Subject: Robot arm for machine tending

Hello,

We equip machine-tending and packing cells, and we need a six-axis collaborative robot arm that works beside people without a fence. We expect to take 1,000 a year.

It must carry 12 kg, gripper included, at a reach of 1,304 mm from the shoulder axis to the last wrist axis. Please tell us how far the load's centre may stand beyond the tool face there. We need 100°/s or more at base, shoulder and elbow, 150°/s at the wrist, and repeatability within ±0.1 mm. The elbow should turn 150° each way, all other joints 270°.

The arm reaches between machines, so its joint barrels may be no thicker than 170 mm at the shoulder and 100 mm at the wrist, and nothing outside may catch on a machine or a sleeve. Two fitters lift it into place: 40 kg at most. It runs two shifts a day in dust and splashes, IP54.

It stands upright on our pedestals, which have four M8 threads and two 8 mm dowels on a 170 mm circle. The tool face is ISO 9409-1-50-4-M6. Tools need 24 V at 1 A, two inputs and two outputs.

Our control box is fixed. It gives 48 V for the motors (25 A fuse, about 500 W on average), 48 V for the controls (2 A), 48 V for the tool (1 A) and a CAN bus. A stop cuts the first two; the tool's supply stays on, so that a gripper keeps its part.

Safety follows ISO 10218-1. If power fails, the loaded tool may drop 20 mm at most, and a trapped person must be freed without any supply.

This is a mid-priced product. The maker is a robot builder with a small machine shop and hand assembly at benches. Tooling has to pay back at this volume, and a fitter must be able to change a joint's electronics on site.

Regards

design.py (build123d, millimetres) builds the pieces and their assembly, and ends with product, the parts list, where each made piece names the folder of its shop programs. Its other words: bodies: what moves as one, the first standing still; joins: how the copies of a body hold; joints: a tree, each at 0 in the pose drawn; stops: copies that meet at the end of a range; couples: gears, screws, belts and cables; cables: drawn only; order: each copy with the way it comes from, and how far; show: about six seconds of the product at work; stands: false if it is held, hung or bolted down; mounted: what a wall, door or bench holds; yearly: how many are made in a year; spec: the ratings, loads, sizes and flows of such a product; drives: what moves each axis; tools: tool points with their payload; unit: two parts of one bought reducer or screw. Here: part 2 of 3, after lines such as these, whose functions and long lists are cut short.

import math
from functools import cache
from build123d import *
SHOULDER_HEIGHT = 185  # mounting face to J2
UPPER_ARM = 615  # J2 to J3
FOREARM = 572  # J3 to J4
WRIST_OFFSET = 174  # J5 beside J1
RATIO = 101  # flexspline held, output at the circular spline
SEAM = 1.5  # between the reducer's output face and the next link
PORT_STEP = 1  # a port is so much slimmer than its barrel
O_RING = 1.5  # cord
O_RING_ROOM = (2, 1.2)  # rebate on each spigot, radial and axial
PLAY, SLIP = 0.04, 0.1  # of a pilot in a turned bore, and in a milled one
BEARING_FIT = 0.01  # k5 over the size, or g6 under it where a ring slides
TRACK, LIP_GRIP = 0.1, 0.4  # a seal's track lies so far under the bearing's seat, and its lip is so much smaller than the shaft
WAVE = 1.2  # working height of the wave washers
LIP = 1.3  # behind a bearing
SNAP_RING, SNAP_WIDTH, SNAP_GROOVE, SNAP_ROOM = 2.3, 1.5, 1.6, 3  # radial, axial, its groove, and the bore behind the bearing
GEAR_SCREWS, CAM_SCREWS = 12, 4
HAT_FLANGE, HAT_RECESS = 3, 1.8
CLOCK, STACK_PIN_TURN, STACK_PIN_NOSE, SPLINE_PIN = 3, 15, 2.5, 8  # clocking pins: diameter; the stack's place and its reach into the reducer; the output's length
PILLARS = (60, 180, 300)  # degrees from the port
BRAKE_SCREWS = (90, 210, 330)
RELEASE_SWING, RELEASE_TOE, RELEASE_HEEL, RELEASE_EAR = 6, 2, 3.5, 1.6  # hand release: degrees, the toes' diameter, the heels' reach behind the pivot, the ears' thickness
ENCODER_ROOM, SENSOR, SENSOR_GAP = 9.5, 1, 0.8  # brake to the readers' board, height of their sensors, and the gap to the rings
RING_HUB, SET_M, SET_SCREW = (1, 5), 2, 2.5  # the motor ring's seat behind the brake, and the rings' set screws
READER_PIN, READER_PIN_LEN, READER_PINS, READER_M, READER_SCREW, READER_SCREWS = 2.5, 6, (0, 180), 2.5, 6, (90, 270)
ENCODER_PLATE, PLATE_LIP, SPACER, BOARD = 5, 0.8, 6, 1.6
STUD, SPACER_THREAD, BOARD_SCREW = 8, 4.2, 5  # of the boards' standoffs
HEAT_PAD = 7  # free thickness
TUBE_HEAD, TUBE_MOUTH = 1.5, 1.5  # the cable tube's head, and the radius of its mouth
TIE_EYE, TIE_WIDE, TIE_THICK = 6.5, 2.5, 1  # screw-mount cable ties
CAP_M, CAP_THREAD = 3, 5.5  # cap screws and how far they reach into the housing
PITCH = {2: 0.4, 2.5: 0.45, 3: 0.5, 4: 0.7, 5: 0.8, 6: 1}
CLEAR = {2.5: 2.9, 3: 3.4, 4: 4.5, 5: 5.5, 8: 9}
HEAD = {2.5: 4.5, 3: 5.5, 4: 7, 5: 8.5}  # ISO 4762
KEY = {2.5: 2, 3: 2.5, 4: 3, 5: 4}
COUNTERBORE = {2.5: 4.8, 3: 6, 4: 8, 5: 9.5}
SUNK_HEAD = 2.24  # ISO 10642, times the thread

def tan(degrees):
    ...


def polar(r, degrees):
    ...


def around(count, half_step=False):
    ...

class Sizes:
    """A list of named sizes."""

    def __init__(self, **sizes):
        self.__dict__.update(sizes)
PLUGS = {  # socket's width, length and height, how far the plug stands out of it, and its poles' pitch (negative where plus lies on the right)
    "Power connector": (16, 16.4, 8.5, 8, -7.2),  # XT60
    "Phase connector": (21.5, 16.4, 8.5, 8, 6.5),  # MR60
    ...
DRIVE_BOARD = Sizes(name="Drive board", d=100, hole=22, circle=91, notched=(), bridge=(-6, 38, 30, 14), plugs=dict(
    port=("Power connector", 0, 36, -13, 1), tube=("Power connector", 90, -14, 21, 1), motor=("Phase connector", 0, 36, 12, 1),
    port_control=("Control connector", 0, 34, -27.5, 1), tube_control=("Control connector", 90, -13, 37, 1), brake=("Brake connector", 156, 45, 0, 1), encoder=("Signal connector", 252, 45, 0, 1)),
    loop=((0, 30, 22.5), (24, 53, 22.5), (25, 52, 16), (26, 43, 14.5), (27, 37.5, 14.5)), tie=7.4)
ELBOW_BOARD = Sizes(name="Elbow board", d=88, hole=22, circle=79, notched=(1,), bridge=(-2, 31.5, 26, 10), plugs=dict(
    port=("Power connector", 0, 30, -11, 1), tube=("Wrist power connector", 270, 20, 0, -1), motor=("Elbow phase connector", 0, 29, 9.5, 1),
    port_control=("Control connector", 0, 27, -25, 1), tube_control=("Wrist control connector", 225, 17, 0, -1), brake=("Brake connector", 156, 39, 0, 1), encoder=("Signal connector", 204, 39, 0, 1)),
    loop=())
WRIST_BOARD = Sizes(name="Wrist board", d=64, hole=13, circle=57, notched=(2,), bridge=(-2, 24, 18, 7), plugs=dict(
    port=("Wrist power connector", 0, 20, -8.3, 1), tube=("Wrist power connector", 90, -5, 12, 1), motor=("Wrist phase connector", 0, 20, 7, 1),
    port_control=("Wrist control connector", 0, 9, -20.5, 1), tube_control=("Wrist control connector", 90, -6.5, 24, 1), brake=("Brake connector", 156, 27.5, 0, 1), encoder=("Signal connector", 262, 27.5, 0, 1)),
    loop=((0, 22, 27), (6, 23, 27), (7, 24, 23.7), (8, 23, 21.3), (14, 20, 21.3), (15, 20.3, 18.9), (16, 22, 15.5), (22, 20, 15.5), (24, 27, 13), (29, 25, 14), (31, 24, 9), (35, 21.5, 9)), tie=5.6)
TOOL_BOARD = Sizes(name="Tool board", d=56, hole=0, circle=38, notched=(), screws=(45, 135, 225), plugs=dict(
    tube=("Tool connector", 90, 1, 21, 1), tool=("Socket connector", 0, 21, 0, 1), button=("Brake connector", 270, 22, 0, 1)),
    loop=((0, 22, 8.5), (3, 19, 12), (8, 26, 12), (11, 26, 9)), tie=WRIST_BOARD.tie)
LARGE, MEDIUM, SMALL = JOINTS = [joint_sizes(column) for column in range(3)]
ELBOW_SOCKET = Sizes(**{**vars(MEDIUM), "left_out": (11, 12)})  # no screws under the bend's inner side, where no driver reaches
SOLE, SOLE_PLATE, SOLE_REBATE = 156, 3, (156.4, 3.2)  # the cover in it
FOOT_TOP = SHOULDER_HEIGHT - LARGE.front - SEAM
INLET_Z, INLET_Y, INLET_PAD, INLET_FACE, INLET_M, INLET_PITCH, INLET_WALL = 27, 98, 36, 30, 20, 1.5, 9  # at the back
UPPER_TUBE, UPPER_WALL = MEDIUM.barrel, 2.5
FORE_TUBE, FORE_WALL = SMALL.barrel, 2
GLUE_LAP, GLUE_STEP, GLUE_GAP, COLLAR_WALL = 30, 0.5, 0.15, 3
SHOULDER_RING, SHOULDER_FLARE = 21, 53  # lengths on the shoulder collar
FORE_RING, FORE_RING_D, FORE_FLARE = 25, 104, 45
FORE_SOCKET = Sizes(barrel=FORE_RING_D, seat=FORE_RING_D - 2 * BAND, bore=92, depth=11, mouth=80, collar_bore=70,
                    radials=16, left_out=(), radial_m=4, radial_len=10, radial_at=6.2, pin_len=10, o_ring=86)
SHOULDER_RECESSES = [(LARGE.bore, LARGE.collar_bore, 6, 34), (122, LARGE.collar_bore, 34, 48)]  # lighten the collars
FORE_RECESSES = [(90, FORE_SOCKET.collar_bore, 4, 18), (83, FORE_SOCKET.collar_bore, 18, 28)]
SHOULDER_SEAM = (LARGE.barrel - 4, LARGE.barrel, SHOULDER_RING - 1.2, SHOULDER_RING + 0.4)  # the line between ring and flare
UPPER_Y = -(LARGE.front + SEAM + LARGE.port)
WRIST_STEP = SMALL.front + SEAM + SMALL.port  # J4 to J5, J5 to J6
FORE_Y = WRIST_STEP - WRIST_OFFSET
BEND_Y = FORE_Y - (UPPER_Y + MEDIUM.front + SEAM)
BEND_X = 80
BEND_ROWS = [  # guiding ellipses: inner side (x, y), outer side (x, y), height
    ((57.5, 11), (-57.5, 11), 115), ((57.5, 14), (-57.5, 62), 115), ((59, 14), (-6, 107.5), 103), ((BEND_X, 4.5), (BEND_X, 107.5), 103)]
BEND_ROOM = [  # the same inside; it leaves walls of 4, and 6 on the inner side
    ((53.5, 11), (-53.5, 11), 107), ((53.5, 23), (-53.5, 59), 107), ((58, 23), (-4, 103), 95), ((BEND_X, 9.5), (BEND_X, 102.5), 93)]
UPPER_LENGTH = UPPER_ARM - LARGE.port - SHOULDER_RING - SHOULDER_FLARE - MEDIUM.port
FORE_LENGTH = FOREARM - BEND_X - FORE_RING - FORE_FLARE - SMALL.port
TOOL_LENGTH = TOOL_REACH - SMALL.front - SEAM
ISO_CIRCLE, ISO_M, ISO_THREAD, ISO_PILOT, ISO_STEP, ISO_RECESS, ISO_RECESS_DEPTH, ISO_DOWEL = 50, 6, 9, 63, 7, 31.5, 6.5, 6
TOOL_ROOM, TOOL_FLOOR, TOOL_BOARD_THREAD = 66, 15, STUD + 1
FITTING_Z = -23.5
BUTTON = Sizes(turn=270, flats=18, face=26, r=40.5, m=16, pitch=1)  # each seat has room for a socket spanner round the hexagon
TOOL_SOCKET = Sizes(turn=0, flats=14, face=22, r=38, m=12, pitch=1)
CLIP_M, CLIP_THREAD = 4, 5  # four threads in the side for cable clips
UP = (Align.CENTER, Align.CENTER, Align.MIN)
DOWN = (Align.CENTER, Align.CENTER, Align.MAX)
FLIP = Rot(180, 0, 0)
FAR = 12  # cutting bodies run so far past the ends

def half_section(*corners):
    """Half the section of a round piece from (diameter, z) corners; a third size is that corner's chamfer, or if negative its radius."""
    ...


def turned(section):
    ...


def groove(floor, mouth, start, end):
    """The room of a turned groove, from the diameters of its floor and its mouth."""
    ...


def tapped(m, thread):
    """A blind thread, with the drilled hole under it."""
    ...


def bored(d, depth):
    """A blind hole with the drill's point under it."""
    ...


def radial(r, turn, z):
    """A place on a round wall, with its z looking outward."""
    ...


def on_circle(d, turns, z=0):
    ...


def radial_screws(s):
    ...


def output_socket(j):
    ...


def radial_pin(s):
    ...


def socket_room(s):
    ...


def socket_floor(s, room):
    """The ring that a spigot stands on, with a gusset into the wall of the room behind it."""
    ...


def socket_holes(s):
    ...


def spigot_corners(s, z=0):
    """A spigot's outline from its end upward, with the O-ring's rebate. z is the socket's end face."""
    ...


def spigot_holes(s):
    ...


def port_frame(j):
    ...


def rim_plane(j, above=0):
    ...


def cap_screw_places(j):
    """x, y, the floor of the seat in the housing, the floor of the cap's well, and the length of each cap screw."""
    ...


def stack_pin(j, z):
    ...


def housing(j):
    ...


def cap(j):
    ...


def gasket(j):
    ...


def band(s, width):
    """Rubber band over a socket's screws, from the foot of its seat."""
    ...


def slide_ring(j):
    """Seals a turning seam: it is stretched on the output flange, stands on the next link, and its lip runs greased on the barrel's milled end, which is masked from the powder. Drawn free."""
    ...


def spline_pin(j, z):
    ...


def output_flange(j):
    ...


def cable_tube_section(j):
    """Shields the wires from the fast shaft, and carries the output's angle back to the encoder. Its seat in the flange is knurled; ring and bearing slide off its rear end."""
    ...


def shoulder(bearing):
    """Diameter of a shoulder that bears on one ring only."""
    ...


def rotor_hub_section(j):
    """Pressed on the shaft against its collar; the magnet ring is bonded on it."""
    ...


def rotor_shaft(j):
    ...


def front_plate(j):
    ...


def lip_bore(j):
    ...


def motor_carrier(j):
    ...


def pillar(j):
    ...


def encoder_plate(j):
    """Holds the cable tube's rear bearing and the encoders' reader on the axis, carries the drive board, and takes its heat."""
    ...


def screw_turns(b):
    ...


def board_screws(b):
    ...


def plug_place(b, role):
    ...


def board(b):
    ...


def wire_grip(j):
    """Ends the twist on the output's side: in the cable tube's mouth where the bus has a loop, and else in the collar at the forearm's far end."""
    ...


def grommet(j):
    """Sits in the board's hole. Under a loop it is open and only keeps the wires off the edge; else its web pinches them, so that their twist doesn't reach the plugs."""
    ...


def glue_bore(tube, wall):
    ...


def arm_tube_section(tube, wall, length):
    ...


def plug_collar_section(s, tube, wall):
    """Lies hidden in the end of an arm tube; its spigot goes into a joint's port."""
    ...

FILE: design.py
def flared_collar_section(s, ring, flare, tube, wall):
    """A spigot, a ring, and a flare of two arcs down to the arm tube, which is bonded on its end."""
    big, small, end = (s.barrel - PORT_STEP * (2 if ring else 1)) / 2, tube / 2, ring + flare
    lap = glue_bore(tube, wall) - GLUE_GAP
    inner = lap - 2 * COLLAR_WALL
    with BuildSketch() as section:
        add(half_section(
            (s.collar_bore, -s.depth, 0.5), *spigot_corners(s), (s.bore - SLIP, 0), *([(s.barrel, 0, 0.5), (s.barrel, ring)] if ring else []), (2 * big, ring), (2 * small, end), (lap, end),
            (lap, end + GLUE_LAP, 0.5), (inner, end + GLUE_LAP, 0.5), (inner, end - 2), (s.collar_bore, ring + flare * 0.45)))
        middle = ((big + small) / 2, ring + flare / 2)
        for tip, way, mode in (((big, ring), 1, Mode.ADD), ((small, end), -1, Mode.SUBTRACT)):
            with BuildLine():
                TangentArc(tip, middle, tangent=(0, way))
                Line(middle, tip)
            make_face(mode=mode)
    return section.sketch


def collar(section, s, grooves=()):
    with BuildPart() as piece:
        add(turned(section))
        for sizes in grooves:
            add(groove(*sizes), mode=Mode.SUBTRACT)
        add(spigot_holes(s), mode=Mode.SUBTRACT)
    return piece.part


def shoulder_collar_section():
    return flared_collar_section(LARGE, SHOULDER_RING, SHOULDER_FLARE, UPPER_TUBE, UPPER_WALL)


def forearm_collar_section():
    return flared_collar_section(FORE_SOCKET, 0, FORE_FLARE, FORE_TUBE, FORE_WALL)


def elbow_collar_section():
    return plug_collar_section(MEDIUM, UPPER_TUBE, UPPER_WALL)


def wrist_collar_section():
    return plug_collar_section(SMALL, FORE_TUBE, FORE_WALL)


def upper_arm_tube_section():
    return arm_tube_section(UPPER_TUBE, UPPER_WALL, UPPER_LENGTH)


def forearm_tube_section():
    return arm_tube_section(FORE_TUBE, FORE_WALL, FORE_LENGTH)


BEND_SOCKETS = (  # the bend's origin is the middle of the face toward J3
    (ELBOW_SOCKET, MEDIUM.depth, Plane((0, 0, 0), x_dir=(0, 0, 1), z_dir=(0, -1, 0)).location),
    (FORE_SOCKET, FORE_RING, Plane((BEND_X + FORE_RING, BEND_Y, 0), x_dir=(0, 0, 1), z_dir=(1, 0, 0)).location))


def bend_loft(rows):
    """A smooth bend that begins and ends on the first and last ellipse and is drawn toward those between, in four quarters."""
    def point(row, turn, reach):
        inner, outer, (across, up) = Vector(row[0]), Vector(row[1]), polar(reach, turn)
        return (inner + outer) / 2 + (outer - inner) / 2 * across + Vector(0, 0, row[2] / 2 * up)

    quarters = [Face.make_bezier_surface([[point(row, turn - 45, 1), point(row, turn, math.sqrt(2)), point(row, turn + 45, 1)] for row in rows], [[1, math.sqrt(0.5), 1]] * len(rows))
                for turn in around(4)]
    edges = ShapeList(edge for quarter in quarters for edge in quarter.edges())
    ends = [Face(Wire(edges.filter_by(plane))) for plane in (Plane.XZ.offset(-rows[0][0][1]), Plane.YZ.offset(BEND_X))]
    return Solid(Shell(quarters + ends))


def bend_hollow():
    """A second, smaller bend, which runs on into the forearm's ring; the sockets' floors stand in it."""
    with BuildPart() as room:
        add(bend_loft(BEND_ROOM))
        for (s, width, at), (*_, d) in zip(BEND_SOCKETS, (BEND_ROOM[0], BEND_ROOM[-1])):
            with Locations(at):
                Cylinder(d / 2, width, align=DOWN)
                add(socket_floor(s, d), mode=Mode.SUBTRACT)
    return room.part


def make_elbow_bend():
    with BuildPart() as piece:
        add(bend_loft(BEND_ROWS))
        for s, width, at in BEND_SOCKETS:
            with Locations(at):
                Cylinder(s.seat / 2, width, align=DOWN)
        add(bend_hollow(), mode=Mode.SUBTRACT)
        for s, _, at in BEND_SOCKETS:
            with Locations(at):
                add(socket_room(s), mode=Mode.SUBTRACT)
                add(socket_holes(s), mode=Mode.SUBTRACT)
    return piece.part


# ================================================================ tool flange
def tool_flange_section():
    s, face, floor = SMALL, -TOOL_LENGTH, TOOL_FLOOR - TOOL_LENGTH
    return half_section(
        (0, floor), (0, face + ISO_RECESS_DEPTH), (ISO_RECESS, face + ISO_RECESS_DEPTH), (ISO_RECESS, face, 0.5), (ISO_PILOT - PLAY / 2, face, 0.5), (ISO_PILOT - PLAY / 2, face + ISO_STEP),
        (s.barrel, face + ISO_STEP, 2), (s.barrel, -s.depth), (s.seat, -s.depth), (s.seat, 0), (s.bore, 0, 0.4), (s.bore, -s.depth), (TOOL_ROOM, -s.depth, 0.5), (TOOL_ROOM, floor))


def make_tool_flange():
    with BuildPart() as piece:
        add(turned(tool_flange_section()))
        add(socket_holes(SMALL), mode=Mode.SUBTRACT)
        with Locations(*[at * FLIP for at in on_circle(ISO_CIRCLE, around(4, True), -TOOL_LENGTH)]):
            add(tapped(ISO_M, ISO_THREAD), mode=Mode.SUBTRACT)
        with Locations(Pos(ISO_CIRCLE / 2, 0, -TOOL_LENGTH) * FLIP):
            add(bored(ISO_DOWEL, ISO_STEP), mode=Mode.SUBTRACT)
        for fitting in (BUTTON, TOOL_SOCKET):
            with Locations(radial(fitting.r, fitting.turn, FITTING_Z)):
                Cylinder(fitting.face / 2, FAR, align=UP, mode=Mode.SUBTRACT)
                Cylinder(fitting.m / 2, FAR, align=DOWN, mode=Mode.SUBTRACT)
        with Locations(*[radial(SMALL.barrel / 2, turn, FITTING_Z) for turn in around(4, True)]):
            add(tapped(CLIP_M, CLIP_THREAD), mode=Mode.SUBTRACT)
        with Locations(*[Pos(0, 0, TOOL_FLOOR - TOOL_LENGTH) * at for at in board_screws(TOOL_BOARD)]):
            add(tapped(3, TOOL_BOARD_THREAD), mode=Mode.SUBTRACT)
    return piece.part


# ================================================================ bought parts
def socket_screw(m, length):  # ISO 4762
    with BuildPart() as piece:
        add(turned(half_section((0, -length), (m, -length, 0.1 * m), (m, 0), (HEAD[m], 0), (HEAD[m], m, 0.08 * m), (0, m))))
        with BuildSketch(Plane.XY.offset(m)):
            RegularPolygon(KEY[m] / 2, 6, major_radius=False)
        extrude(amount=-0.55 * m, mode=Mode.SUBTRACT)
    return piece.part


def sunk_screw(m, length):  # ISO 10642
    head = SUNK_HEAD * m
    with BuildPart() as piece:
        add(turned(half_section((0, -length), (m, -length, 0.1 * m), (m, (m - head) / 2), (head, 0), (0, 0))))
        with BuildSketch():
            RegularPolygon((KEY[m] - 0.5) / 2, 6, major_radius=False)
        extrude(amount=-0.44 * m, mode=Mode.SUBTRACT)
    return piece.part


def set_screw(m, length):  # ISO 4026
    with BuildPart() as piece:
        add(turned(half_section((0, -length), (m, -length, 0.12 * m), (m, 0), (0, 0))))
        with BuildSketch():
            RegularPolygon(0.9 / 2, 6, major_radius=False)
        extrude(amount=-0.4 * length, mode=Mode.SUBTRACT)
    return piece.part


def dowel_pin(d, length):  # ISO 2338
    return turned(half_section((0, 0), (d, 0, 0.1 * d), (d, length, 0.1 * d), (0, length)))


def snap_ring(floor, way):
    """WR grows outward from its groove's floor (way 1), BR inward (-1)."""
    rim = floor + 2 * way * SNAP_RING
    with BuildPart() as piece:
        Cylinder(max(floor, rim) / 2, SNAP_WIDTH, align=UP)
        Hole(min(floor, rim) / 2)
        Box(floor, 4, SNAP_WIDTH, align=(Align.MIN, Align.CENTER, Align.MIN), mode=Mode.SUBTRACT)
    return piece.part


def o_ring(s):
    """As it lies stretched in its spigot's rebate."""
    with BuildPart() as piece:
        Torus((s.bore + O_RING) / 2 - O_RING_ROOM[0], O_RING / 2)
    return piece.part


def bearing_inner(size):
    d, od, w = size
    race = d + 0.32 * (od - d)
    return turned(half_section((d, 0, 0.3), (race, 0), (race, 0.3 * w), (race - 1, w / 2), (race, 0.7 * w), (race, w), (d, w, 0.3)))


def bearing_outer(size):
    """With its balls and seals."""
    d, od, w = size
    race, lip = d + 0.68 * (od - d), d + 0.32 * (od - d) + 0.1
    return turned(half_section((lip, 0.4), (race, 0.4), (race, 0), (od, 0, 0.3), (od, w, 0.3), (race, w), (race, w - 0.4), (lip, w - 0.4), (lip, 0.7 * w), (lip - 1, w / 2), (lip, 0.3 * w)))


def lip_seal(size):
    """Its back lies on z = 0, the open side looks at the grease."""
    d, od, w = size
    return turned(half_section((d + 2, 0), (od, 0, 0.3), (od, w, 0.3), (od - 1.8, w), (od - 1.8, 1.2), (d + 3, 1.2), (d + 2.2, w - 0.6), (d + 1, w - 0.4), (d - LIP_GRIP, w - 1.2)))


def wave_washer(j):
    """Three waves, at its working height."""
    rims = [Edge.make_spline([(*polar(d / 2, turn), (WAVE - j.wave_sheet) / 2 * (1 + math.cos(math.radians(3 * turn)))) for turn in around(36)], periodic=True)
            for d in (shoulder(j.rear_bearing) + 0.4, j.rear_bearing[1] - 0.4)]
    with BuildPart() as piece:
        extrude(Face.make_surface_from_curves(*rims), amount=j.wave_sheet, dir=(0, 0, 1))
    return piece.part


# The reducer stands on its circular spline's output face. It is sold greased, with its output seal and O-rings; these are left out and its fine teeth are smooth faces
def raceway(j):
    """Circle, height and half diagonal of the crossed rollers."""
    front, rear = j.spline_w + 0.5, j.gear_len - HAT_FLANGE
    return j.hat_bore - 0.5, (front + rear) / 2 + 1, j.gear / 8


def circular_spline(j):
    with BuildPart() as piece:
        add(turned(half_section((j.pitch_circle + 0.3, 0), (j.spline_od, 0, 0.4), (j.spline_od, j.spline_w), (j.pitch_circle + 0.3, j.spline_w))))
        with Locations(*on_circle(j.spline_circle, around(j.spline_screws))):
            Hole(CLEAR[j.gear_m] / 2)
        with Locations(spline_pin(j, 0)):
            Hole((CLOCK + SLIP) / 2)
    return piece.part


def spline_thread(j):
    return j.spline_screw - (SEAM + j.depth - j.gear_m - 0.3) - j.spline_w + 1


def output_bearing_inner(j):
    d, z, v = raceway(j)
    rear = j.gear_len - HAT_FLANGE - 0.5
    with BuildPart() as piece:
        add(turned(half_section((j.pitch_circle + 2.5, j.spline_w), (d - 0.5, j.spline_w), (d - 0.5, z - v), (d - 0.5 - 2 * v, z), (d - 0.5, z + v), (d - 0.5, rear), (j.pitch_circle + 2.5, rear))))
        with Locations(*on_circle(j.spline_circle, around(j.spline_screws), j.spline_w)):
            Cylinder(j.gear_m / 2, spline_thread(j), align=UP, mode=Mode.SUBTRACT)
    return piece.part


def output_bearing_outer(j):
    d, z, v = raceway(j)
    front, rear = j.spline_w + 0.5, j.gear_len - HAT_FLANGE
    with BuildPart() as piece:
        add(turned(half_section((d + 0.5, front), (j.gear_od - SLIP, front, 0.3), (j.gear_od - SLIP, rear), (d + 0.5, rear), (d + 0.5, z + v), (d + 0.5 + 2 * v, z), (d + 0.5, z - v))))
        with Locations(*on_circle(j.gear_circle, around(GEAR_SCREWS))):
            Hole(CLEAR[j.gear_m] / 2, j.gear_len)
    return piece.part


def crossed_rollers(j):
    d, z, v = raceway(j)
    return turned(half_section((d - 2 * v - 0.3, z), (d, z - v - 0.15), (d + 2 * v + 0.3, z), (d, z + v + 0.15)))


def flexspline(j):
    teeth, wall, rear, ring, floor = j.pitch_circle, 0.6, j.gear_len, j.hat_bore, j.gear_len - HAT_RECESS
    with BuildPart() as piece:
        add(turned(half_section(
            (teeth - 3 * wall, 0.5), (teeth, 0.5), (teeth, j.spline_w + 1), (teeth - wall, j.spline_w + 2), (teeth - wall, floor - 1.2), (teeth + 1, floor - wall), (ring, floor - wall), (ring, rear - HAT_FLANGE),
            (j.gear_od - SLIP, rear - HAT_FLANGE), (j.gear_od - SLIP, rear, 0.3), (ring, rear), (ring, floor), (teeth, floor), (teeth - 3 * wall, floor - 1))))
        with Locations(*on_circle(j.gear_circle, around(GEAR_SCREWS))):
            Hole(CLEAR[j.gear_m] / 2, j.gear_len + 1)
        with Locations(stack_pin(j, rear)):
            Hole((CLOCK + SLIP) / 2, HAT_FLANGE)
    return piece.part


def wave_generator(j):
    """The cam with its thin bearing."""
    outer, cam, top = j.pitch_circle - 2.1, j.pitch_circle * 0.73, 0.5 + j.cam_w
    recess, sunk = HEAD[j.cam_m] + 0.2, j.cam_m + 0.2
    with BuildPart() as piece:
        add(turned(half_section((j.nose, 0.5), (cam, 0.5), (cam + 1, 1.5), (outer - 3, 1.5), (outer - 2, 0.5), (outer, 0.5), (outer, top), (outer - 2, top), (outer - 3, top - 1), (cam + 1, top - 1), (cam, top), (j.nose, top, 0.4))))
        with Locations(*on_circle(j.cam_circle, around(CAM_SCREWS), 0.5)):
            Cylinder(CLEAR[j.cam_m] / 2, j.cam_w, align=UP, mode=Mode.SUBTRACT)
            Cylinder(recess / 2, sunk, align=UP, mode=Mode.SUBTRACT)
        with Locations((0, 0, 0.5)):  # the screw heads' recesses are open toward the bore
            with PolarLocations(j.cam_circle / 4, CAM_SCREWS):
                Box(j.cam_circle / 2, recess, sunk, align=UP, mode=Mode.SUBTRACT)
    return piece.part


# The motor stands on its stack's front face.
def stator(j):
    with BuildPart() as piece:
        Cylinder(j.stator / 2, j.stack, align=UP)
        Hole(j.air / 2)
        with PolarLocations(j.air / 2, j.slots):
            Box(2.4, 1.2, j.stack, align=UP, mode=Mode.SUBTRACT)
    return piece.part


def windings(j):
    outer, inner, tall = j.stator - 2 * j.stator_rim, j.air + 2.6, j.winding
    with BuildPart() as piece:
        for foot, way in ((0, -1), (j.stack, 1)):
            add(turned(half_section((inner, foot), (outer, foot), (outer, foot + way * tall, 0.3 * tall), (inner, foot + way * tall, 0.3 * tall))))
            with Locations((0, 0, foot + way * tall)):
                with PolarLocations(j.lead_circle / 2, j.slots):
                    Box((outer - inner) / 2 + 2, 1, 1.5 * tall, mode=Mode.SUBTRACT)
    return piece.part


def magnet_rotor(j):
    outer = j.air / 2 - 0.6
    with BuildPart() as piece:
        with Locations((0, 0, j.stack / 2)):
            Cylinder(outer, j.stack + 4)
            Hole(j.hub / 2)
            with PolarLocations(outer, j.poles):
                Box(outer - j.hub / 2, 0.5, j.stack + 4, mode=Mode.SUBTRACT)
    return piece.part


def brake_disc_sizes(j):
    """Diameter, front and rear of the friction disc."""
    return j.brake_circle - COUNTERBORE[j.brake_m] - 2, j.brake_len - 4.5, j.brake_len - 2


def yoke_height(j):
    """The hand release's underside over the brake's end face: room for its swing."""
    return (j.brake / 2 + j.fulcrum) * tan(RELEASE_SWING) + 0.3


def release_pivot(j):
    """The hand release's axis in the brake's frame; its z looks the way about which the thumb piece goes down."""
    return Pos(0, -j.fulcrum, j.brake_len + yoke_height(j) + j.yoke[1] / 2) * Rot(0, -90, 0)


def brake_body(j):
    """Magnet with coil, springs and armature, and the end plate with the hand release's two ears; drawn released."""
    disc, front, rear = brake_disc_sizes(j)
    bore, pilot = j.rear_bearing[0] + 6, lip_bore(j) - 0.1
    (wide, thick), pivot = j.yoke, release_pivot(j)
    ear = (j.brake_circle + wide + RELEASE_EAR) / 2 + SLIP
    with BuildPart() as piece:
        add(turned(half_section(
            (j.rear_bearing[0] + 1, -1), (pilot, -1, 0.2), (pilot, 0), (j.brake, 0, 0.4), (j.brake, front - 2.4), (j.brake - 2, front - 2.4), (j.brake - 2, front - 2), (j.brake, front - 2), (j.brake, j.brake_len, 0.4),
            (bore, j.brake_len), (bore, rear + 0.1), (disc + 1, rear + 0.1), (disc + 1, front - 0.1), (bore, front - 0.1), (bore, 1.5), (j.rear_bearing[0] + 1, 1.5))))
        with Locations(*on_circle(j.brake_circle, BRAKE_SCREWS, j.brake_len)):
            Cylinder(CLEAR[j.brake_m] / 2, j.brake_len, align=DOWN, mode=Mode.SUBTRACT)
            Cylinder(HEAD[j.brake_m] / 2 + 0.25, j.brake_m + 0.2, align=DOWN, mode=Mode.SUBTRACT)
        with Locations(*[Pos(0, -0.4, front - 0.1) * at for at in on_circle(j.brake_circle, (0, 180))]):  # the toes' way to the armature
            Cylinder(RELEASE_TOE / 2 + 0.8, j.brake_len, align=UP, mode=Mode.SUBTRACT)
        with Locations((ear, -j.fulcrum, j.brake_len), (-ear, -j.fulcrum, j.brake_len)):
            Box(RELEASE_EAR, thick + 2.4, yoke_height(j) + thick + 1.2, align=UP)
        with Locations(pivot):
            Cylinder((thick - SLIP) / 2, j.brake, mode=Mode.SUBTRACT)
    return piece.part


def release_lever(j):
    """The brake's hand release, a yoke with a thumb piece that stands beside the board, under the cap. Pressed, its two toes push the armature off the disc; let go, the brake's springs set it back on its heels."""
    (wide, thick), (thumb, deep, high), pivot = j.yoke, j.thumb, release_pivot(j)
    low, reach, heel, armature = j.brake_len + yoke_height(j), j.board.d / 2 + 1, j.fulcrum + RELEASE_HEEL, brake_disc_sizes(j)[1] - 0.1
    along, up = polar(1, RELEASE_SWING)
    tip = pivot.position.Z + (armature + RELEASE_TOE / 2 - pivot.position.Z + j.fulcrum * up) / along  # the toes' round ends seat the armature at the end of the swing
    with BuildPart() as piece:
        with BuildSketch(Plane.XY.offset(low)):
            Circle((j.brake_circle + wide) / 2)
            Rectangle(HEAD[j.brake_m] + 6.5, reach + thick, align=(Align.CENTER, Align.MIN))
            Circle((j.brake_circle - wide) / 2, mode=Mode.SUBTRACT)
            with Locations((0, -heel)):
                Rectangle(j.brake, j.brake, align=(Align.CENTER, Align.MAX), mode=Mode.SUBTRACT)
            with Locations((0, j.brake_circle / 2)):  # passes the brake's screw
                Circle(HEAD[j.brake_m] / 2 + 0.5, mode=Mode.SUBTRACT)
        extrude(amount=thick)
        with Locations((0, reach, low)):
            Box(thumb, thick, j.brake_len + high - low, align=(Align.CENTER, Align.MIN, Align.MIN))
        with Locations((0, reach, j.brake_len + high)):
            Box(thumb, deep, thick, align=(Align.CENTER, Align.MIN, Align.MAX))
        with Locations(*on_circle(j.brake_circle, (0, 180), tip)):
            Sphere(RELEASE_TOE / 2)
            Cylinder(RELEASE_TOE / 2, low - tip, align=UP)
        with Locations(*[(side * math.sqrt(j.brake_circle ** 2 / 4 - (heel - 0.6) ** 2), -heel, j.brake_len) for side in (1, -1)]):
            Box(wide - 1, 1.2, low - j.brake_len, align=(Align.CENTER, Align.MIN, Align.MIN))
        with Locations(*[pivot * side * Pos(0, 0, j.brake_circle / 2) for side in (Location(), FLIP)]):
            Cylinder(thick / 2 - SLIP, wide / 2 + SLIP + RELEASE_EAR, align=UP)
    return piece.part


def brake_disc(j):
    disc, front, rear = brake_disc_sizes(j)
    hub = j.rear_bearing[0] + 5
    with BuildPart() as piece:
        add(turned(half_section((0, 2), (hub, 2), (hub, front), (disc, front), (disc, rear), (hub, rear), (hub, j.brake_len), (0, j.brake_len))))
        with BuildSketch():
            Circle(j.rear_bearing[0] / 2 - 0.025)
            Rectangle(j.flats + 0.05, hub, mode=Mode.INTERSECT)
        extrude(amount=j.brake_len, mode=Mode.SUBTRACT)
    return piece.part


# Both encoder rings look at one board of readers; their heights count from the brake's end face. Each is held by a set screw and slides off for service.
RING_FACE = ENCODER_ROOM - SENSOR - SENSOR_GAP


def motor_ring_hub(j):
    """Shaft and outside diameter of a ring's hub, and the height of its set screw."""
    return j.ring_seat - PLAY, j.tube + 21, sum(RING_HUB) / 2


def output_ring_hub(j):
    return j.tube - BEARING_FIT, j.tube + 4.8, RING_FACE + 1.3


def encoder_ring(section, hub):
    _, outside, z = hub
    with BuildPart() as piece:
        add(turned(section))
        with Locations(radial(0, 0, z)):
            Cylinder(SET_M / 2, outside / 2, align=UP, mode=Mode.SUBTRACT)
    return piece.part


def motor_encoder_ring(j):
    (front, rear), (_, outside, _) = RING_HUB, motor_ring_hub(j)
    return encoder_ring(half_section((j.ring_seat, front, 0.3), (outside, front), (outside, RING_FACE), (j.tube + 13, RING_FACE), (j.tube + 13, rear), (j.ring_seat, rear)), motor_ring_hub(j))


def output_encoder_ring(j):
    front, top, bore, (_, sleeve, _) = RING_HUB[1] + 0.5, ENCODER_ROOM + BOARD - 0.3, j.tube + BEARING_FIT, output_ring_hub(j)
    return encoder_ring(half_section((bore, front, 0.3), (j.tube + 11, front), (j.tube + 11, RING_FACE), (sleeve, RING_FACE), (sleeve, top), (bore, top)), output_ring_hub(j))


def encoder_reader(j):
    with BuildPart() as piece:
        Cylinder(j.reader / 2, BOARD, align=UP)
        Hole(j.tube / 2 + 2.8)
        with Locations(*on_circle(j.reader_circle, READER_PINS)):
            Hole((READER_PIN + PLAY / 2) / 2)
        with Locations(*on_circle(j.reader_circle, READER_SCREWS)):
            Hole(CLEAR[READER_M] / 2)
        with Locations((j.tube / 2 + 4.4, 0), (-j.tube / 2 - 8.5, 0)):  # a sensor over each ring
            Box(3, 5, SENSOR, align=DOWN)
    return piece.part


def make_spacer():
    """Male-female standoff."""
    with BuildPart() as piece:
        with BuildSketch():
            RegularPolygon(5.5 / 2, 6, major_radius=False)
        extrude(amount=SPACER)
        Cylinder(3 / 2, STUD, align=DOWN)
        with Locations((0, 0, SPACER)):
            Cylinder(3 / 2, SPACER_THREAD, align=DOWN, mode=Mode.SUBTRACT)
    return piece.part


def cable_tie(b):
    """As it is pulled tight. Its eye lies under a screw of the board, and its loop stands beside that, toward +x."""
    _, r, high = b.loop[-1]
    reach = abs(r - b.circle / 2)
    with BuildPart() as piece:
        Cylinder(TIE_EYE / 2, TIE_THICK, align=UP)
        Hole(3.2 / 2)
        with BuildSketch(Plane.XZ):
            with Locations((TIE_EYE / 2 - 0.5, 0)):
                Rectangle(TIE_THICK, TIE_THICK, align=Align.MIN)
            with Locations((TIE_EYE / 2, 0)):  # the lock
                Rectangle(reach - b.tie / 2 - TIE_EYE / 2 + TIE_THICK, high, align=Align.MIN)
            with Locations((reach, high)):
                Circle(b.tie / 2 + TIE_THICK - 0.2)
                Circle(b.tie / 2, mode=Mode.SUBTRACT)
        extrude(amount=TIE_WIDE / 2, both=True)
    return piece.part


def heat_pad(j):
    """At its free thickness; the board squeezes it on the encoder plate."""
    with BuildPart() as piece:
        Box(*j.board.bridge[2:], HEAT_PAD, align=UP)
    return piece.part


def connector(kind):
    """A right-angle socket with its keyed plug in it; the mouth lies at x = 0 and looks along +x."""
    wide, long, high, plug, _ = PLUGS[kind]
    with BuildPart() as piece:
        Box(long, wide, high, align=(Align.MAX, Align.CENTER, Align.MIN))
        with BuildSketch(Plane.YZ):
            with Locations((0, high / 2)):
                Rectangle(wide - 1.6, high - 1)
            chamfer(vertices().group_by(Axis.X)[0], 0.8)  # the key
        extrude(amount=plug)
        with Locations((0, 0, high - 0.6)):  # the latch
            Box(min(2 * plug, 7), 2.6, 1.4, align=UP)
    return piece.part


INLET_LENGTH = 14


def make_arm_inlet():
    """Socket for the lead from the control box; z = 0 bears on the foot."""
    with BuildPart() as piece:
        with BuildSketch():
            RegularPolygon(24 / 2, 6, major_radius=False)
        extrude(amount=4)
        Cylinder(23 / 2, 18, align=UP)
        Cylinder(INLET_M / 2, INLET_LENGTH, align=DOWN)
        with Locations((0, 0, 18)):
            Cylinder(19 / 2, 10, align=DOWN, mode=Mode.SUBTRACT)
        with Locations((0, 0, 8)):
            with PolarLocations(5, 6):  # 48 V for the motors, for the controls and for the tool, 0 V, and the CAN pair; the shell is the earth
                Cylinder(1, 7, align=UP)
    return piece.part


def fitting_length(fitting):
    return fitting.r - TOOL_ROOM / 2 + 1


def fitting_body(f, high):
    """Thread and hexagon; z = 0 bears on the seat."""
    with BuildPart() as body:
        with BuildSketch():
            RegularPolygon(f.flats / 2, 6, major_radius=False)
        extrude(amount=high)
        Cylinder(f.m / 2, fitting_length(f), align=DOWN)
    return body.part


def make_tool_socket():
    with BuildPart() as piece:
        add(fitting_body(TOOL_SOCKET, 4.5))
        add(turned(half_section((0, 4.5), (0, 4), (5.5, 4), (5.5, 0.5), (8.5, 0.5), (8.5, 4.5))), mode=Mode.SUBTRACT)
        with Locations((0, 0, 4)):
            with PolarLocations(1.7, 6):
                Hole(0.35, 3)
    return piece.part


def make_guide_button():
    with BuildPart() as piece:
        add(fitting_body(BUTTON, 2.5))
        with Locations((0, 0, 1)):
            Cylinder(13 / 2, 1.5, align=UP, mode=Mode.SUBTRACT)
        add(turned(half_section((0, 1), (12, 1), (12, 3.2, 0.5), (0, 3.2))))
    return piece.part


# ================================================================ the made pieces of each size
def make_drive_board():
    return board(DRIVE_BOARD)


def make_elbow_board():
    return board(ELBOW_BOARD)


def make_elbow_collar():
    return collar(elbow_collar_section(), MEDIUM)


def make_forearm_band():
    return band(FORE_SOCKET, FORE_RING)


def make_forearm_collar():
    return collar(forearm_collar_section(), FORE_SOCKET, FORE_RECESSES)


def make_forearm_tube():
    return turned(forearm_tube_section())


def make_large_band():
    return band(LARGE, LARGE.depth)


def make_large_cable_tube():
    return turned(cable_tube_section(LARGE))


def make_large_cap():
    return cap(LARGE)


def make_large_cap_gasket():
    return gasket(LARGE)


def make_large_encoder_plate():
    return encoder_plate(LARGE)


def make_large_front_plate():
    return front_plate(LARGE)


def make_large_grommet():
    return grommet(LARGE)


def make_large_housing():
    return housing(LARGE)


def make_large_motor_carrier():
    return motor_carrier(LARGE)


def make_large_output_flange():
    return output_flange(LARGE)


def make_large_pillar():
    return pillar(LARGE)


def make_large_rotor_hub():
    return turned(rotor_hub_section(LARGE))


def make_large_rotor_shaft():
    return rotor_shaft(LARGE)


def make_large_slide_ring():
    return slide_ring(LARGE)


def make_large_wire_grip():
    return wire_grip(LARGE)


def make_medium_band():
    return band(MEDIUM, MEDIUM.depth)


def make_medium_cable_tube():
    return turned(cable_tube_section(MEDIUM))


def make_medium_cap():
    return cap(MEDIUM)


def make_medium_cap_gasket():
    return gasket(MEDIUM)


def make_medium_encoder_plate():
    return encoder_plate(MEDIUM)


def make_medium_front_plate():
    return front_plate(MEDIUM)


def make_medium_grommet():
    return grommet(MEDIUM)


def make_medium_housing():
    return housing(MEDIUM)


def make_medium_motor_carrier():
    return motor_carrier(MEDIUM)


def make_medium_output_flange():
    return output_flange(MEDIUM)


def make_medium_pillar():
    return pillar(MEDIUM)


def make_medium_rotor_hub():
    return turned(rotor_hub_section(MEDIUM))


def make_medium_rotor_shaft():
    return rotor_shaft(MEDIUM)

def make_medium_slide_ring():
    return slide_ring(MEDIUM)


def make_medium_wire_grip():
    return wire_grip(MEDIUM)


def make_shoulder_collar():
    return collar(shoulder_collar_section(), LARGE, [*SHOULDER_RECESSES, SHOULDER_SEAM])


def make_small_band():
    return band(SMALL, SMALL.depth)


def make_small_cable_tube():
    return turned(cable_tube_section(SMALL))


def make_small_cap():
    return cap(SMALL)


def make_small_cap_gasket():
    return gasket(SMALL)


def make_small_encoder_plate():
    return encoder_plate(SMALL)


def make_small_front_plate():
    return front_plate(SMALL)


def make_small_grommet():
    return grommet(SMALL)


def make_small_housing():
    return housing(SMALL)


def make_small_motor_carrier():
    return motor_carrier(SMALL)


def make_small_output_flange():
    return output_flange(SMALL)


def make_small_pillar():
    return pillar(SMALL)


def make_small_rotor_hub():
    return turned(rotor_hub_section(SMALL))


def make_small_rotor_shaft():
    return rotor_shaft(SMALL)


def make_small_slide_ring():
    return slide_ring(SMALL)


def make_small_wire_grip():
    return wire_grip(SMALL)


def make_tool_board():
    return board(TOOL_BOARD)


def make_upper_arm_tube():
    return turned(upper_arm_tube_section())


def make_wrist_board():
    return board(WRIST_BOARD)


def make_wrist_collar():
    return collar(wrist_collar_section(), SMALL)


# ================================================================ where the links lie
def frame(at, x, z):
    return Plane(at, x_dir=x, z_dir=z).location


def way(at, direction=(0, 0, 1)):
    return [round(v, 6) + 0 for v in (at * Pos(*direction)).position - at.position]


def spot(at, point=(0, 0, 0)):
    return [round(v, 3) + 0 for v in (at * Pos(*point)).position]


def to_socket(j):
    return Pos(0, 0, j.z_out - SEAM)


ELBOW_HEIGHT = SHOULDER_HEIGHT + UPPER_ARM
HOUSINGS = [
    frame((0, 0, SHOULDER_HEIGHT), (0, -1, 0), (0, 0, 1)),
    frame((0, UPPER_Y, SHOULDER_HEIGHT), (0, 0, 1), (0, -1, 0)),
    frame((0, UPPER_Y, ELBOW_HEIGHT), (0, 0, -1), (0, -1, 0)),
    frame((FOREARM, FORE_Y, ELBOW_HEIGHT), (-1, 0, 0), (0, 1, 0)),
    frame((FOREARM, -WRIST_OFFSET, ELBOW_HEIGHT), (0, 1, 0), (-1, 0, 0)),
    frame((FOREARM + WRIST_STEP, -WRIST_OFFSET, ELBOW_HEIGHT), (-1, 0, 0), (0, 0, 1))]
JOINT_SIZE = [LARGE, LARGE, MEDIUM, SMALL, SMALL, SMALL]
PORTS = [at * port_frame(j) for at, j in zip(HOUSINGS, JOINT_SIZE)]
BEND_AT = Pos(0, FORE_Y - BEND_Y, ELBOW_HEIGHT)
FORE_AT = BEND_AT * BEND_SOCKETS[1][2]
TOOL_AT = Pos(FOREARM + WRIST_STEP, -WRIST_OFFSET, ELBOW_HEIGHT) * to_socket(SMALL)
TOOL_BOARD_AT = TOOL_AT * Pos(0, 0, TOOL_FLOOR - TOOL_LENGTH + SPACER)
SOCKETS = [Pos(0, 0, FOOT_TOP), PORTS[0], BEND_AT * BEND_SOCKETS[0][2], PORTS[4], PORTS[5], TOOL_AT]  # what each output goes into
LINKS = ["foot", "shoulder link", "upper arm", "forearm", "wrist 1 link", "wrist 2 link", "tool flange"]
AXES = [
    Sizes(name=name, j=j, at=at, socket=socket, output=socket * to_socket(j).inverse(), rotor=f"{name} rotor", release=f"{name} release", sense=sense,
          case=LINKS[k + (sense < 0)], out=LINKS[k + (sense > 0)], parent=LINKS[k], child=LINKS[k + 1])
    for k, (name, j, at, socket, sense) in enumerate(zip(  # J1 and J2 stand on their outputs and turn their housings
        ["base", "shoulder", "elbow", "wrist 1", "wrist 2", "wrist 3"], JOINT_SIZE, HOUSINGS, SOCKETS, [-1, -1, 1, 1, 1, 1]))]

places, bodies, pieces, joins = {}, {link: [] for link in LINKS}, {}, []
ALUMINIUM, CASTING = "aluminium 6061-T6", "aluminium A356"  # the foundry solution treats and ages each casting to T6
WHITE, BLUE, GREY = "#f4f4f2 paint", "#a5b8d0 paint", "#6e6e70 plastic"


def put(piece, body, at):
    """Adds a copy of a piece to a body, and gives the copy's name."""
    places.setdefault(piece, []).append(at)
    bodies.setdefault(body, []).append(copy := f"{piece}-{len(places[piece])}")
    return copy


def made(name, material, finish, folder=None, **more):
    pieces[name] = {"folder": (folder or name).lower().replace(" ", "_"), "material": material, "finish": finish, **more}
    return name


def bought(name, sold_as, material=None, finish=None, grams=None, **more):
    pieces[name] = {"bought": sold_as, **{key: value for key, value in (("material", material), ("finish", finish), ("grams", grams)) if value}, **more}
    return name


def thread(male, m, start, end, pitch=None):
    return {"male": male, "d": m, "pitch": pitch or PITCH[m], "from": list(start), "to": list(end)}


def screws(m, length, body, heads):  # all but the caps' screws go in with medium thread locker
    return [put(bought(f"Screw M{m}x{length}", f"ISO4762 M{m}x{length}", finish="blackened steel"), body, at) for at in heads]


def sealing_screw(length, body, head):  # the O-ring under its head is left out
    return put(bought(f"Sealing screw M{CAP_M}x{length}", f"self-sealing socket head screw M{CAP_M} x {length}, O-ring under the head", "alloy steel", "blackened steel", round(0.4 + 0.05 * length, 1),
                      threads=[thread(True, CAP_M, (0, 0, 0), (0, 0, -length))]), body, head)


def sunk(m, length, body, head):
    return put(bought(f"Countersunk screw M{m}x{length}", f"ISO10642 M{m}x{length}", finish="blackened steel"), body, head)


def pin(d, length, body, at, pressed_in):
    joins.append([copy := put(bought(f"Pin {d}x{length}", f"ISO2338 {d}x{length}"), body, at), pressed_in, "press"])
    return copy


def step(copies, at, side=1, travel=40):
    """One step of the order: the copies come along the z of a frame."""
    return {"put": [copies] if isinstance(copies, str) else copies, "from": way(at, (0, 0, side)), "travel": travel}


def group(name, steps, at, side=1, travel=40):
    return [{"group": name, "steps": steps}, step("@" + name, at, side, travel)]


def bearing(size, inner_body, outer_body, at):
    code = {15: 6702, 20: 6704, 25: 6705, 30: 6706, 50: 6810}.get(size[0], 6808 if size[1] == 52 else 6708)
    sold_as, grams = "thin section ball bearing {}-2RS C3, {} x {} x {}".format(code, *size), 0.0042 * (size[1] ** 2 - size[0] ** 2) * size[2]
    return [put(bought(f"Bearing {code} {ring} ring", sold_as, "bearing steel", "bright steel", round(grams * share, 1)), body, at)
            for ring, body, share in (("inner", inner_body, 0.4), ("outer", outer_body, 0.6))]


def seal(size, body, at):
    return put(bought("Lip seal {}x{}".format(*size), "rotary shaft seal {} x {} x {}, type G, nbr".format(*size), "rubber NBR", "black rubber", round(size[0] / 10, 1)), body, at)


SOLD_AS = {
    "Power connector": "XT60PW socket with its keyed plug, 30 A, 60 A peak", "Phase connector": "MR60PW socket with its keyed plug, 3 poles, 30 A, 60 A peak",
    **{f"{kind} connector": f"JST PH header with its keyed plug, {poles} poles, 2 A, for the {lead}" for kind, poles, lead in (("Control", 4, "control cable"), ("Tool", 4, "tool's lead"), ("Socket", 6, "tool socket"))},
    "Elbow phase connector": "MR30PW socket with its keyed plug, 3 poles, 15 A, 30 A peak",
    "Wrist power connector": "XT30PW socket with its keyed plug, 15 A, 30 A peak", "Wrist phase connector": "Micro-Fit 3.0 header with its keyed plug, 3 poles, 8.5 A",
    **{f"{kind} connector": f"JST GH header with its keyed plug, {poles} poles, 1 A" for kind, poles in (("Brake", 2), ("Wrist control", 4), ("Signal", 6))}}


def fitted_board(b, name, body, at):
    """The steps that put a board with its sockets on its standoffs and screw it down."""
    card = put(made(b.name, "FR4", "green plastic"), body, at)
    sockets = [put(bought(kind, SOLD_AS[kind], "PA6", "#e0c030 plastic" if "PW" in SOLD_AS[kind] else "#e8e4d8 plastic", round(math.prod(PLUGS[kind][:3]) / 300, 1)),
                   body, at * plug_place(b, role)) for role, (kind, *_) in b.plugs.items()]
    joins.extend([socket, card, "solder"] for socket in sockets)
    steps, heads = group(f"{name} board", [{"put": [card]}, step(sockets, at, 1, 15)], at, 1, 70), [at * Pos(0, 0, BOARD) * p for p in board_screws(b)]
    if b.loop:
        eye, inward = heads.pop(0), b.loop[-1][1] < b.circle / 2
        tie = bought(f"Cable tie {b.tie}", f"screw-mount cable tie with an eye for M3, for a bundle of {b.tie}", "PA6", "#e8e4d8 plastic", 0.5)
        steps += [step(put(tie, body, eye * Rot(0, 0, screw_turns(b)[0] + 180 * inward)), at, 1, 60), step(screws(3, BOARD_SCREW + TIE_THICK, body, [eye * Pos(0, 0, TIE_THICK)]), at, 1, 60)]
    return [*steps, step(screws(3, BOARD_SCREW, body, heads), at, 1, 60)]


def spacers(b, body, at):
    """The step that screws in the standoffs under a board."""
    threads = [thread(True, 3, (0, 0, 0), (0, 0, -STUD)), thread(False, 3, (0, 0, SPACER), (0, 0, SPACER - SPACER_THREAD))]
    name = bought("Spacer", f"male-female hexagon standoff M3 x {SPACER} + {STUD}, 5.5 across flats, brass", "brass", "brass", 1.5, threads=threads)
    return step([put(name, body, at * Pos(0, 0, -SPACER) * p) for p in board_screws(b)], at, 1, 60)


def clamped_ring(name, sold_as, grams, hub, body, at):
    """The steps that slide an encoder ring on and tighten its set screw."""
    shaft, outside, z = hub
    ring = put(bought(name, sold_as, "steel", "blackened steel", grams, threads=[thread(False, SET_M, (outside / 2, 0, z), (shaft / 2, 0, z))]), body, at)
    head = at * radial(shaft / 2 + SET_SCREW, 0, z)
    return [step(ring, at, 1, 70), step(put(bought(f"Set screw M{SET_M}x{SET_SCREW}", f"ISO4026 M{SET_M}x{SET_SCREW}", finish="blackened steel"), body, head), head, 1, 10)]


def wire_grip_step(j, body, at, pressed_in):
    joins.append([grip := put(made(f"{j.name} wire grip", "silicone", "black rubber"), body, at), pressed_in, "press"])
    return step(grip, at, -1, 15)


def dress_spigot(s, body, at, spigot):
    """The steps that give a spigot its pin and its O-ring."""
    pin_at = at * radial_pin(s)
    ring = put(bought(f"O ring {s.o_ring}x{O_RING}", f"ORING {s.o_ring}x{O_RING}"), body, at * Pos(0, 0, O_RING_ROOM[1] / 2 - s.depth))
    return [step(pin(s.radial_m, s.pin_len, body, pin_at * FLIP, spigot), pin_at, 1, 15), step(ring, at, -1)]


def close_socket(s, body, at, band_name, band_width=None):
    """The steps that screw a spigot in its socket and stretch the band over the screws."""
    steps = [step(sunk(s.radial_m, s.radial_len, body, at * head), at * head, 1, s.radial_len + 0.5) for head in radial_screws(s)]
    return steps + [{"put": [put(band_name, body, at * Pos(0, 0, -(band_width or s.depth)))], "in_place": "opened"}]


def servo_joint(a):
    """All that one joint holds, and the steps that build it on the bench."""
    j, at, size = a.j, a.at, a.j.name
    z, out_z = (lambda height: at * Pos(0, 0, height)), (lambda height: a.output * Pos(0, 0, height))
    key_side = Rot(0, 0, j.key_side)

    # motor carrier, motor, shaft and front plate
    carrier = put(made(f"{size} motor carrier", ALUMINIUM, "aluminium"), a.case, at)
    stack = pin(CLOCK, j.stack_pin, a.case, at * stack_pin(j, j.z_gear - STACK_PIN_NOSE), carrier)
    pillars = [put(made(f"{size} pillar", ALUMINIUM, "aluminium"), a.case, at * p) for p in on_circle(j.pillar_circle, PILLARS, j.z_rear)]
    washer = put(bought(f"{size} wave washer", f"wave spring washer for a {j.rear_bearing[1]} mm bearing, {j.wave_sheet} thick, 2.2 free, 40 N", "spring steel", "bright steel", flexible=True), a.case, z(j.z_rear - LIP - WAVE))
    sold_as = f"frameless torque motor {j.stator} x {j.stack}, bore {j.hub}, {j.torque} N m, wound for {j.rpm} rpm at 48 V"
    a.motor = [put(bought(f"{size} {part}", sold_as, material, finish, grams), body, z(j.z_stack)) for (part, material, finish, body), grams in zip((
        ("stator", "laminated silicon steel", "steel", a.case), ("windings", "copper, potted", "copper", a.case), ("magnet rotor", "steel ring with neodymium magnets", "nickel", a.rotor)), j.motor_grams)]
    shaft = put(made(f"{size} rotor shaft", "alloy steel 42CrMo4", "bright steel"), a.rotor, at)
    hub = put(made(f"{size} rotor hub", ALUMINIUM, "aluminium"), a.rotor, at)
    rear, front = bearing(j.rear_bearing, a.rotor, a.case, z(j.z_wall)), bearing(j.front_bearing, a.rotor, a.case, z(j.z_bearing))
    plate = put(made(f"{size} front plate", ALUMINIUM, "aluminium"), a.case, at)
    shaft_ring, bore_ring = [put(bought(f"Snap ring {code}{d}", f"snap ring {code}{d} for a {d} mm {where}, {SNAP_RING} x {SNAP_WIDTH}", "spring steel", "blackened steel", round(0.08 * d, 1), flexible=True), body, z(height))
                             for code, d, where, body, height in (("WR", j.front_bearing[0], "shaft", a.rotor, j.z_bearing - SNAP_WIDTH), ("BR", j.front_bearing[1], "bore", a.case, j.z_plate - SNAP_ROOM))]
    motor_seal = seal(j.motor_seal, a.case, z(j.z_seal) * FLIP)

    # brake and motor encoder ring
    sold_as = f"slim spring-applied brake with hand release, {j.brake_torque} N m, 48 V {j.brake_watts} W, bore {j.rear_bearing[0]}, {j.brake} x {j.brake_len}"
    a.brake = [put(bought(f"{size} brake {part}", sold_as, "steel", finish, round(j.brake_grams * share)), body, z(j.z_rear))
               for part, finish, body, share in (("body", "zinc steel", a.case, 0.88), ("disc", "blackened steel", a.rotor, 0.12), ("lever", "#c0281e paint", a.release, 0.04))]
    brake_screws = screws(j.brake_m, j.brake_screw, a.case, [at * p for p in on_circle(j.brake_circle, BRAKE_SCREWS, j.z_brake - j.brake_m - 0.2)])
    motor_ring = clamped_ring(f"{size} motor encoder ring", f"magnetic encoder ring {j.tube + 21}, bore {j.ring_seat}, absolute 17 bit, with set screw hub", j.tube, motor_ring_hub(j), a.rotor, z(j.z_brake) * key_side)
    drive = [{"put": [carrier]}, step(stack, at, -1, 20), step(pillars, at, 1, 10), step(washer, at, -1, 70), step(rear, at, -1, 70), step(a.motor, at, -1, 60),
             *group(f"{a.name} shaft", [{"put": [shaft]}, step(hub, at, 1, 80)], at, -1, 100),
             *group(f"{a.name} front plate", [{"put": [plate]}, step(front, at, 1, 20), step(bore_ring, at, 1, 20)], at, -1, 70), step(shaft_ring, at, -1, 50), step(motor_seal, at, -1, 50)]

    # housing, reducer and output
    a.housing = put(made(f"{size} housing", CASTING, WHITE), a.case, at)
    sold_as = f"strain wave reducer, hat unit {j.gear} with crossed roller bearing, {RATIO - 1} to 1, {j.peak} N m peak"
    threads = [thread(False, j.gear_m, spot(p), spot(p, (0, 0, spline_thread(j)))) for p in on_circle(j.spline_circle, around(j.spline_screws), j.spline_w)]
    a.gear = [put(bought(f"{size} {part}", sold_as, material, finish, round(j.gear_grams * share), **more), body, place) for part, material, finish, share, body, place, more in (
        ("wave generator", "bearing steel", "bright steel", 0.11, a.rotor, z(j.z_out), {}),
        ("flexspline", "alloy steel", "bright steel", 0.08, a.case, z(j.z_out), {}),
        ("output bearing outer ring", "bearing steel", "grey steel", 0.34, a.case, z(j.z_out), {}),
        ("crossed rollers", "bearing steel", "bright steel", 0.03, a.case, z(j.z_out), {}),
        ("output bearing inner ring", "bearing steel", "bright steel", 0.31, a.out, out_z(j.z_out), {"threads": threads}),
        ("circular spline", "ductile iron", "grey steel", 0.13, a.out, out_z(j.z_out), {}))]
    gear_screws = screws(j.gear_m, j.gear_screw, a.case, [at * p * FLIP for p in on_circle(j.gear_circle, around(GEAR_SCREWS), j.z_ring)])
    cam_screws = screws(j.cam_m, j.cam_screw, a.rotor, [at * p * FLIP for p in on_circle(j.cam_circle, around(CAM_SCREWS), j.z_out + 0.7 + j.cam_m)])
    a.flange = put(made(f"{size} output flange", ALUMINIUM, "aluminium"), a.out, a.output)
    tube = put(made(f"{size} cable tube", ALUMINIUM, "aluminium"), a.out, a.output)
    nose_seal = seal(j.nose_seal, a.out, out_z(j.z_out - j.nose_seal[2]))
    flange_screws = screws(j.gear_m, j.spline_screw, a.out, [a.output * p * FLIP for p in on_circle(j.spline_circle, around(j.spline_screws), j.z_spigot + j.gear_m + 0.3)])
    ring = put(made(f"{size} slide ring", "rubber NBR", "#38383a rubber"), a.out, out_z(j.z_out - SEAM))
    grip = [wire_grip_step(j, a.out, z(j.z_spigot - TUBE_HEAD), tube)] if j.board.loop and a is not J6 else []  # the tool's lead runs on to its tie
    output = [{"put": [a.flange]}, step(pin(CLOCK, SPLINE_PIN, a.out, a.output * spline_pin(j, j.z_out - SPLINE_PIN / 2), a.flange), at, 1, 15), step(nose_seal, at), step(tube, at, -1, 160)]

    # output encoder, readers and drive board
    output_ring = clamped_ring(f"{size} output encoder ring", f"magnetic encoder ring {j.tube + 11}, bore {j.tube}, absolute 19 bit, with set screw hub", j.tube / 2, output_ring_hub(j), a.out, z(j.z_brake) * key_side)
    holder = put(made(f"{size} encoder plate", ALUMINIUM, "aluminium"), a.case, z(j.z_holder))
    support = bearing(j.tube_bearing, a.out, a.case, z(j.z_holder + ENCODER_PLATE - PLATE_LIP - j.tube_bearing[2]))
    reader = put(bought(f"{size} encoder reader", f"dual magnetic encoder reader board {j.reader}, 3.3 V, SPI", "FR4", "#1f4fa0 plastic", round(j.reader ** 2 / 450)), a.case, z(j.z_reader))
    reader_pins = [pin(READER_PIN, READER_PIN_LEN, a.case, at * p, holder) for p in on_circle(j.reader_circle, READER_PINS, j.z_reader)]
    reader_screws = screws(READER_M, READER_SCREW, a.case, [at * p * FLIP for p in on_circle(j.reader_circle, READER_SCREWS, j.z_reader)])
    x, y, long, wide = j.board.bridge
    pad = put(bought(f"{size} heat pad", f"self-adhesive thermal gap pad {long} x {wide} x {HEAT_PAD}, 6 W/mK", "silicone", "#9aa0b4 rubber", round(0.003 * long * wide * HEAT_PAD, 1)), a.case, z(j.z_board - SPACER) * Pos(x, y))
    encoder = [{"put": [holder]}, step(support, at, -1, 10), step(reader_pins, at, -1, 10), step(reader, at, -1, 10), step(reader_screws, at, -1, 10), step(pad, at, 1, 10)]
    rear_steps = [step(a.brake, at, 1, 90), step(brake_screws, at, 1, 90), *motor_ring, *output_ring, *group(f"{a.name} encoder plate", encoder, at, 1, 70)]
    if j.board.circle != j.pillar_circle:  # elsewhere the board's standoffs hold the plate
        rear_steps.append(step(screws(3, STUD, a.case, [at * p for p in on_circle(j.pillar_circle, PILLARS, j.z_board - SPACER)]), at, 1, 60))
    rear_steps += [spacers(j.board, a.case, z(j.z_board)), *fitted_board(j.board, a.name, a.case, z(j.z_board)), step(put(made(f"{size} grommet", "silicone", "black rubber"), a.case, z(j.z_board)), at, 1, 60)]
    seam = put(made(f"{size} cap gasket", "foam", "black rubber"), a.case, at * rim_plane(j).location)  # self-adhesive, stuck on the rim; its foam is closed-cell EPDM

    joins.extend([
        *([each, carrier, "press"] for each in pillars), [a.motor[0], carrier, "glue"], [hub, shaft, "press"], [a.motor[2], hub, "glue"], [rear[0], shaft, "press"], [front[0], shaft, "press"], [front[1], plate, "press"],
        [plate, carrier, "press"], [motor_seal, plate, "press"], [tube, a.flange, "press"], [nose_seal, a.flange, "press"], [ring, a.flange, "press"], [support[1], holder, "press"], [pad, holder, "glue"], [seam, a.housing, "glue"]])
    return [{"put": [a.housing]}, *group(f"{a.name} drive", drive, at, -1, 140), step(a.gear, at, -1, 60), step(gear_screws, at, -1, 70), step(cam_screws, at, -1),
            *group(f"{a.name} output", output, at, -1, 150), step(flange_screws, at, -1), *rear_steps, step(seam, at, 1, 80), *grip, step(ring, at, -1), *dress_spigot(j, a.out, a.socket, a.flange)]


def seam_band(j, on_blue=None):
    """Bands have the colour of the link that they lie on."""
    return made(on_blue or f"{j.name} band", "silicone", "#a5b8d0 rubber" if on_blue else "#f4f4f2 rubber", folder=f"{j.name} band")


def couple_joint(a):
    return close_socket(output_socket(a.j), a.out, a.socket, seam_band(a.j, {"foot": "Foot band", "tool flange": "Tool band"}.get(a.out)))


def close_joint(a):
    j = a.j
    return [step(put(made(f"{j.name} cap", "PC-ABS", GREY), a.case, a.at), a.at, 1, 70),
            step([sealing_screw(length, a.case, a.at * Pos(x, y, well)) for x, y, _, well, length in cap_screw_places(j)], a.at, 1, 60)]


def arm_tube(name, body, lower, upper, start, tube_at, end):
    """An arm tube with its two collars, bonded in a jig. lower, upper: a collar's name, finish and socket."""
    tube = put(made(name, ALUMINIUM, WHITE), body, tube_at)
    ends = [put(made(collar_name, ALUMINIUM, finish), body, at) for (collar_name, finish, _), at in ((lower, start), (upper, end))]
    joins.extend([copy, tube, "glue"] for copy in ends)
    return [{"put": [tube]}, step(ends[0], start, -1), step(ends[1], end, -1), *dress_spigot(lower[2], body, start, ends[0]), *dress_spigot(upper[2], body, end, ends[1])]


J1, J2, J3, J4, J5, J6 = AXES
INLET_AT = radial(INLET_Y, 90, INLET_Z)
foot = put(made("Foot", CASTING, BLUE), "foot", Location())
inlet = put(bought("Arm inlet", "M23 hybrid panel socket with O-ring, 48 V 30 A, control rail, tool rail, earth and CAN pair", "brass", "nickel", 45, threads=[thread(True, INLET_M, (0, 0, 0), (0, 0, -INLET_LENGTH), INLET_PITCH)]), "foot", INLET_AT)
SOLE_AT = Pos(0, 0, SOLE_REBATE[1] - SOLE_PLATE)
sole = put(made("Sole plate", "aluminium 5052-H32", "aluminium"), "foot", SOLE_AT)
bend = put(made("Elbow bend", CASTING, WHITE), "forearm", BEND_AT)
tool = put(made("Tool flange", ALUMINIUM, BLUE), "tool flange", TOOL_AT)
tool_steps = [{"put": [tool]}]
for name, sold_as, finish, f in (("Tool socket", "M8 panel socket, 6 poles, 24 V 1.5 A, with O-ring", "blackened steel", TOOL_SOCKET), ("Guide button", "sealed momentary push button 16, hexagon bezel, short body, 24 V 0.1 A", "grey steel", BUTTON)):
    f.at = TOOL_AT * radial(f.r, f.turn, FITTING_Z)
    tool_steps.append(step(put(bought(name, sold_as, "stainless steel", finish, 12, threads=[thread(True, f.m, (0, 0, 0), (0, 0, -fitting_length(f)), f.pitch)]), "tool flange", f.at), f.at, 1, 20))
tool_steps += [spacers(TOOL_BOARD, "tool flange", TOOL_BOARD_AT), *fitted_board(TOOL_BOARD, "tool", "tool flange", TOOL_BOARD_AT)]
upper_steps = arm_tube("Upper arm tube", "upper arm", ("Shoulder collar", WHITE, LARGE), ("Elbow collar", "aluminium", MEDIUM), PORTS[1], PORTS[1] * Pos(0, 0, SHOULDER_RING + SHOULDER_FLARE), PORTS[2])
fore_steps = arm_tube("Forearm tube", "forearm", ("Forearm collar", WHITE, FORE_SOCKET), ("Wrist collar", "aluminium", SMALL), FORE_AT, FORE_AT * Pos(0, 0, FORE_FLARE), PORTS[3])
fore_steps.append(wire_grip_step(MEDIUM, "forearm", PORTS[3] * Pos(0, 0, -SMALL.depth) * Rot(0, 0, 90), "Wrist collar-1"))
bench = [servo_joint(a) for a in AXES]
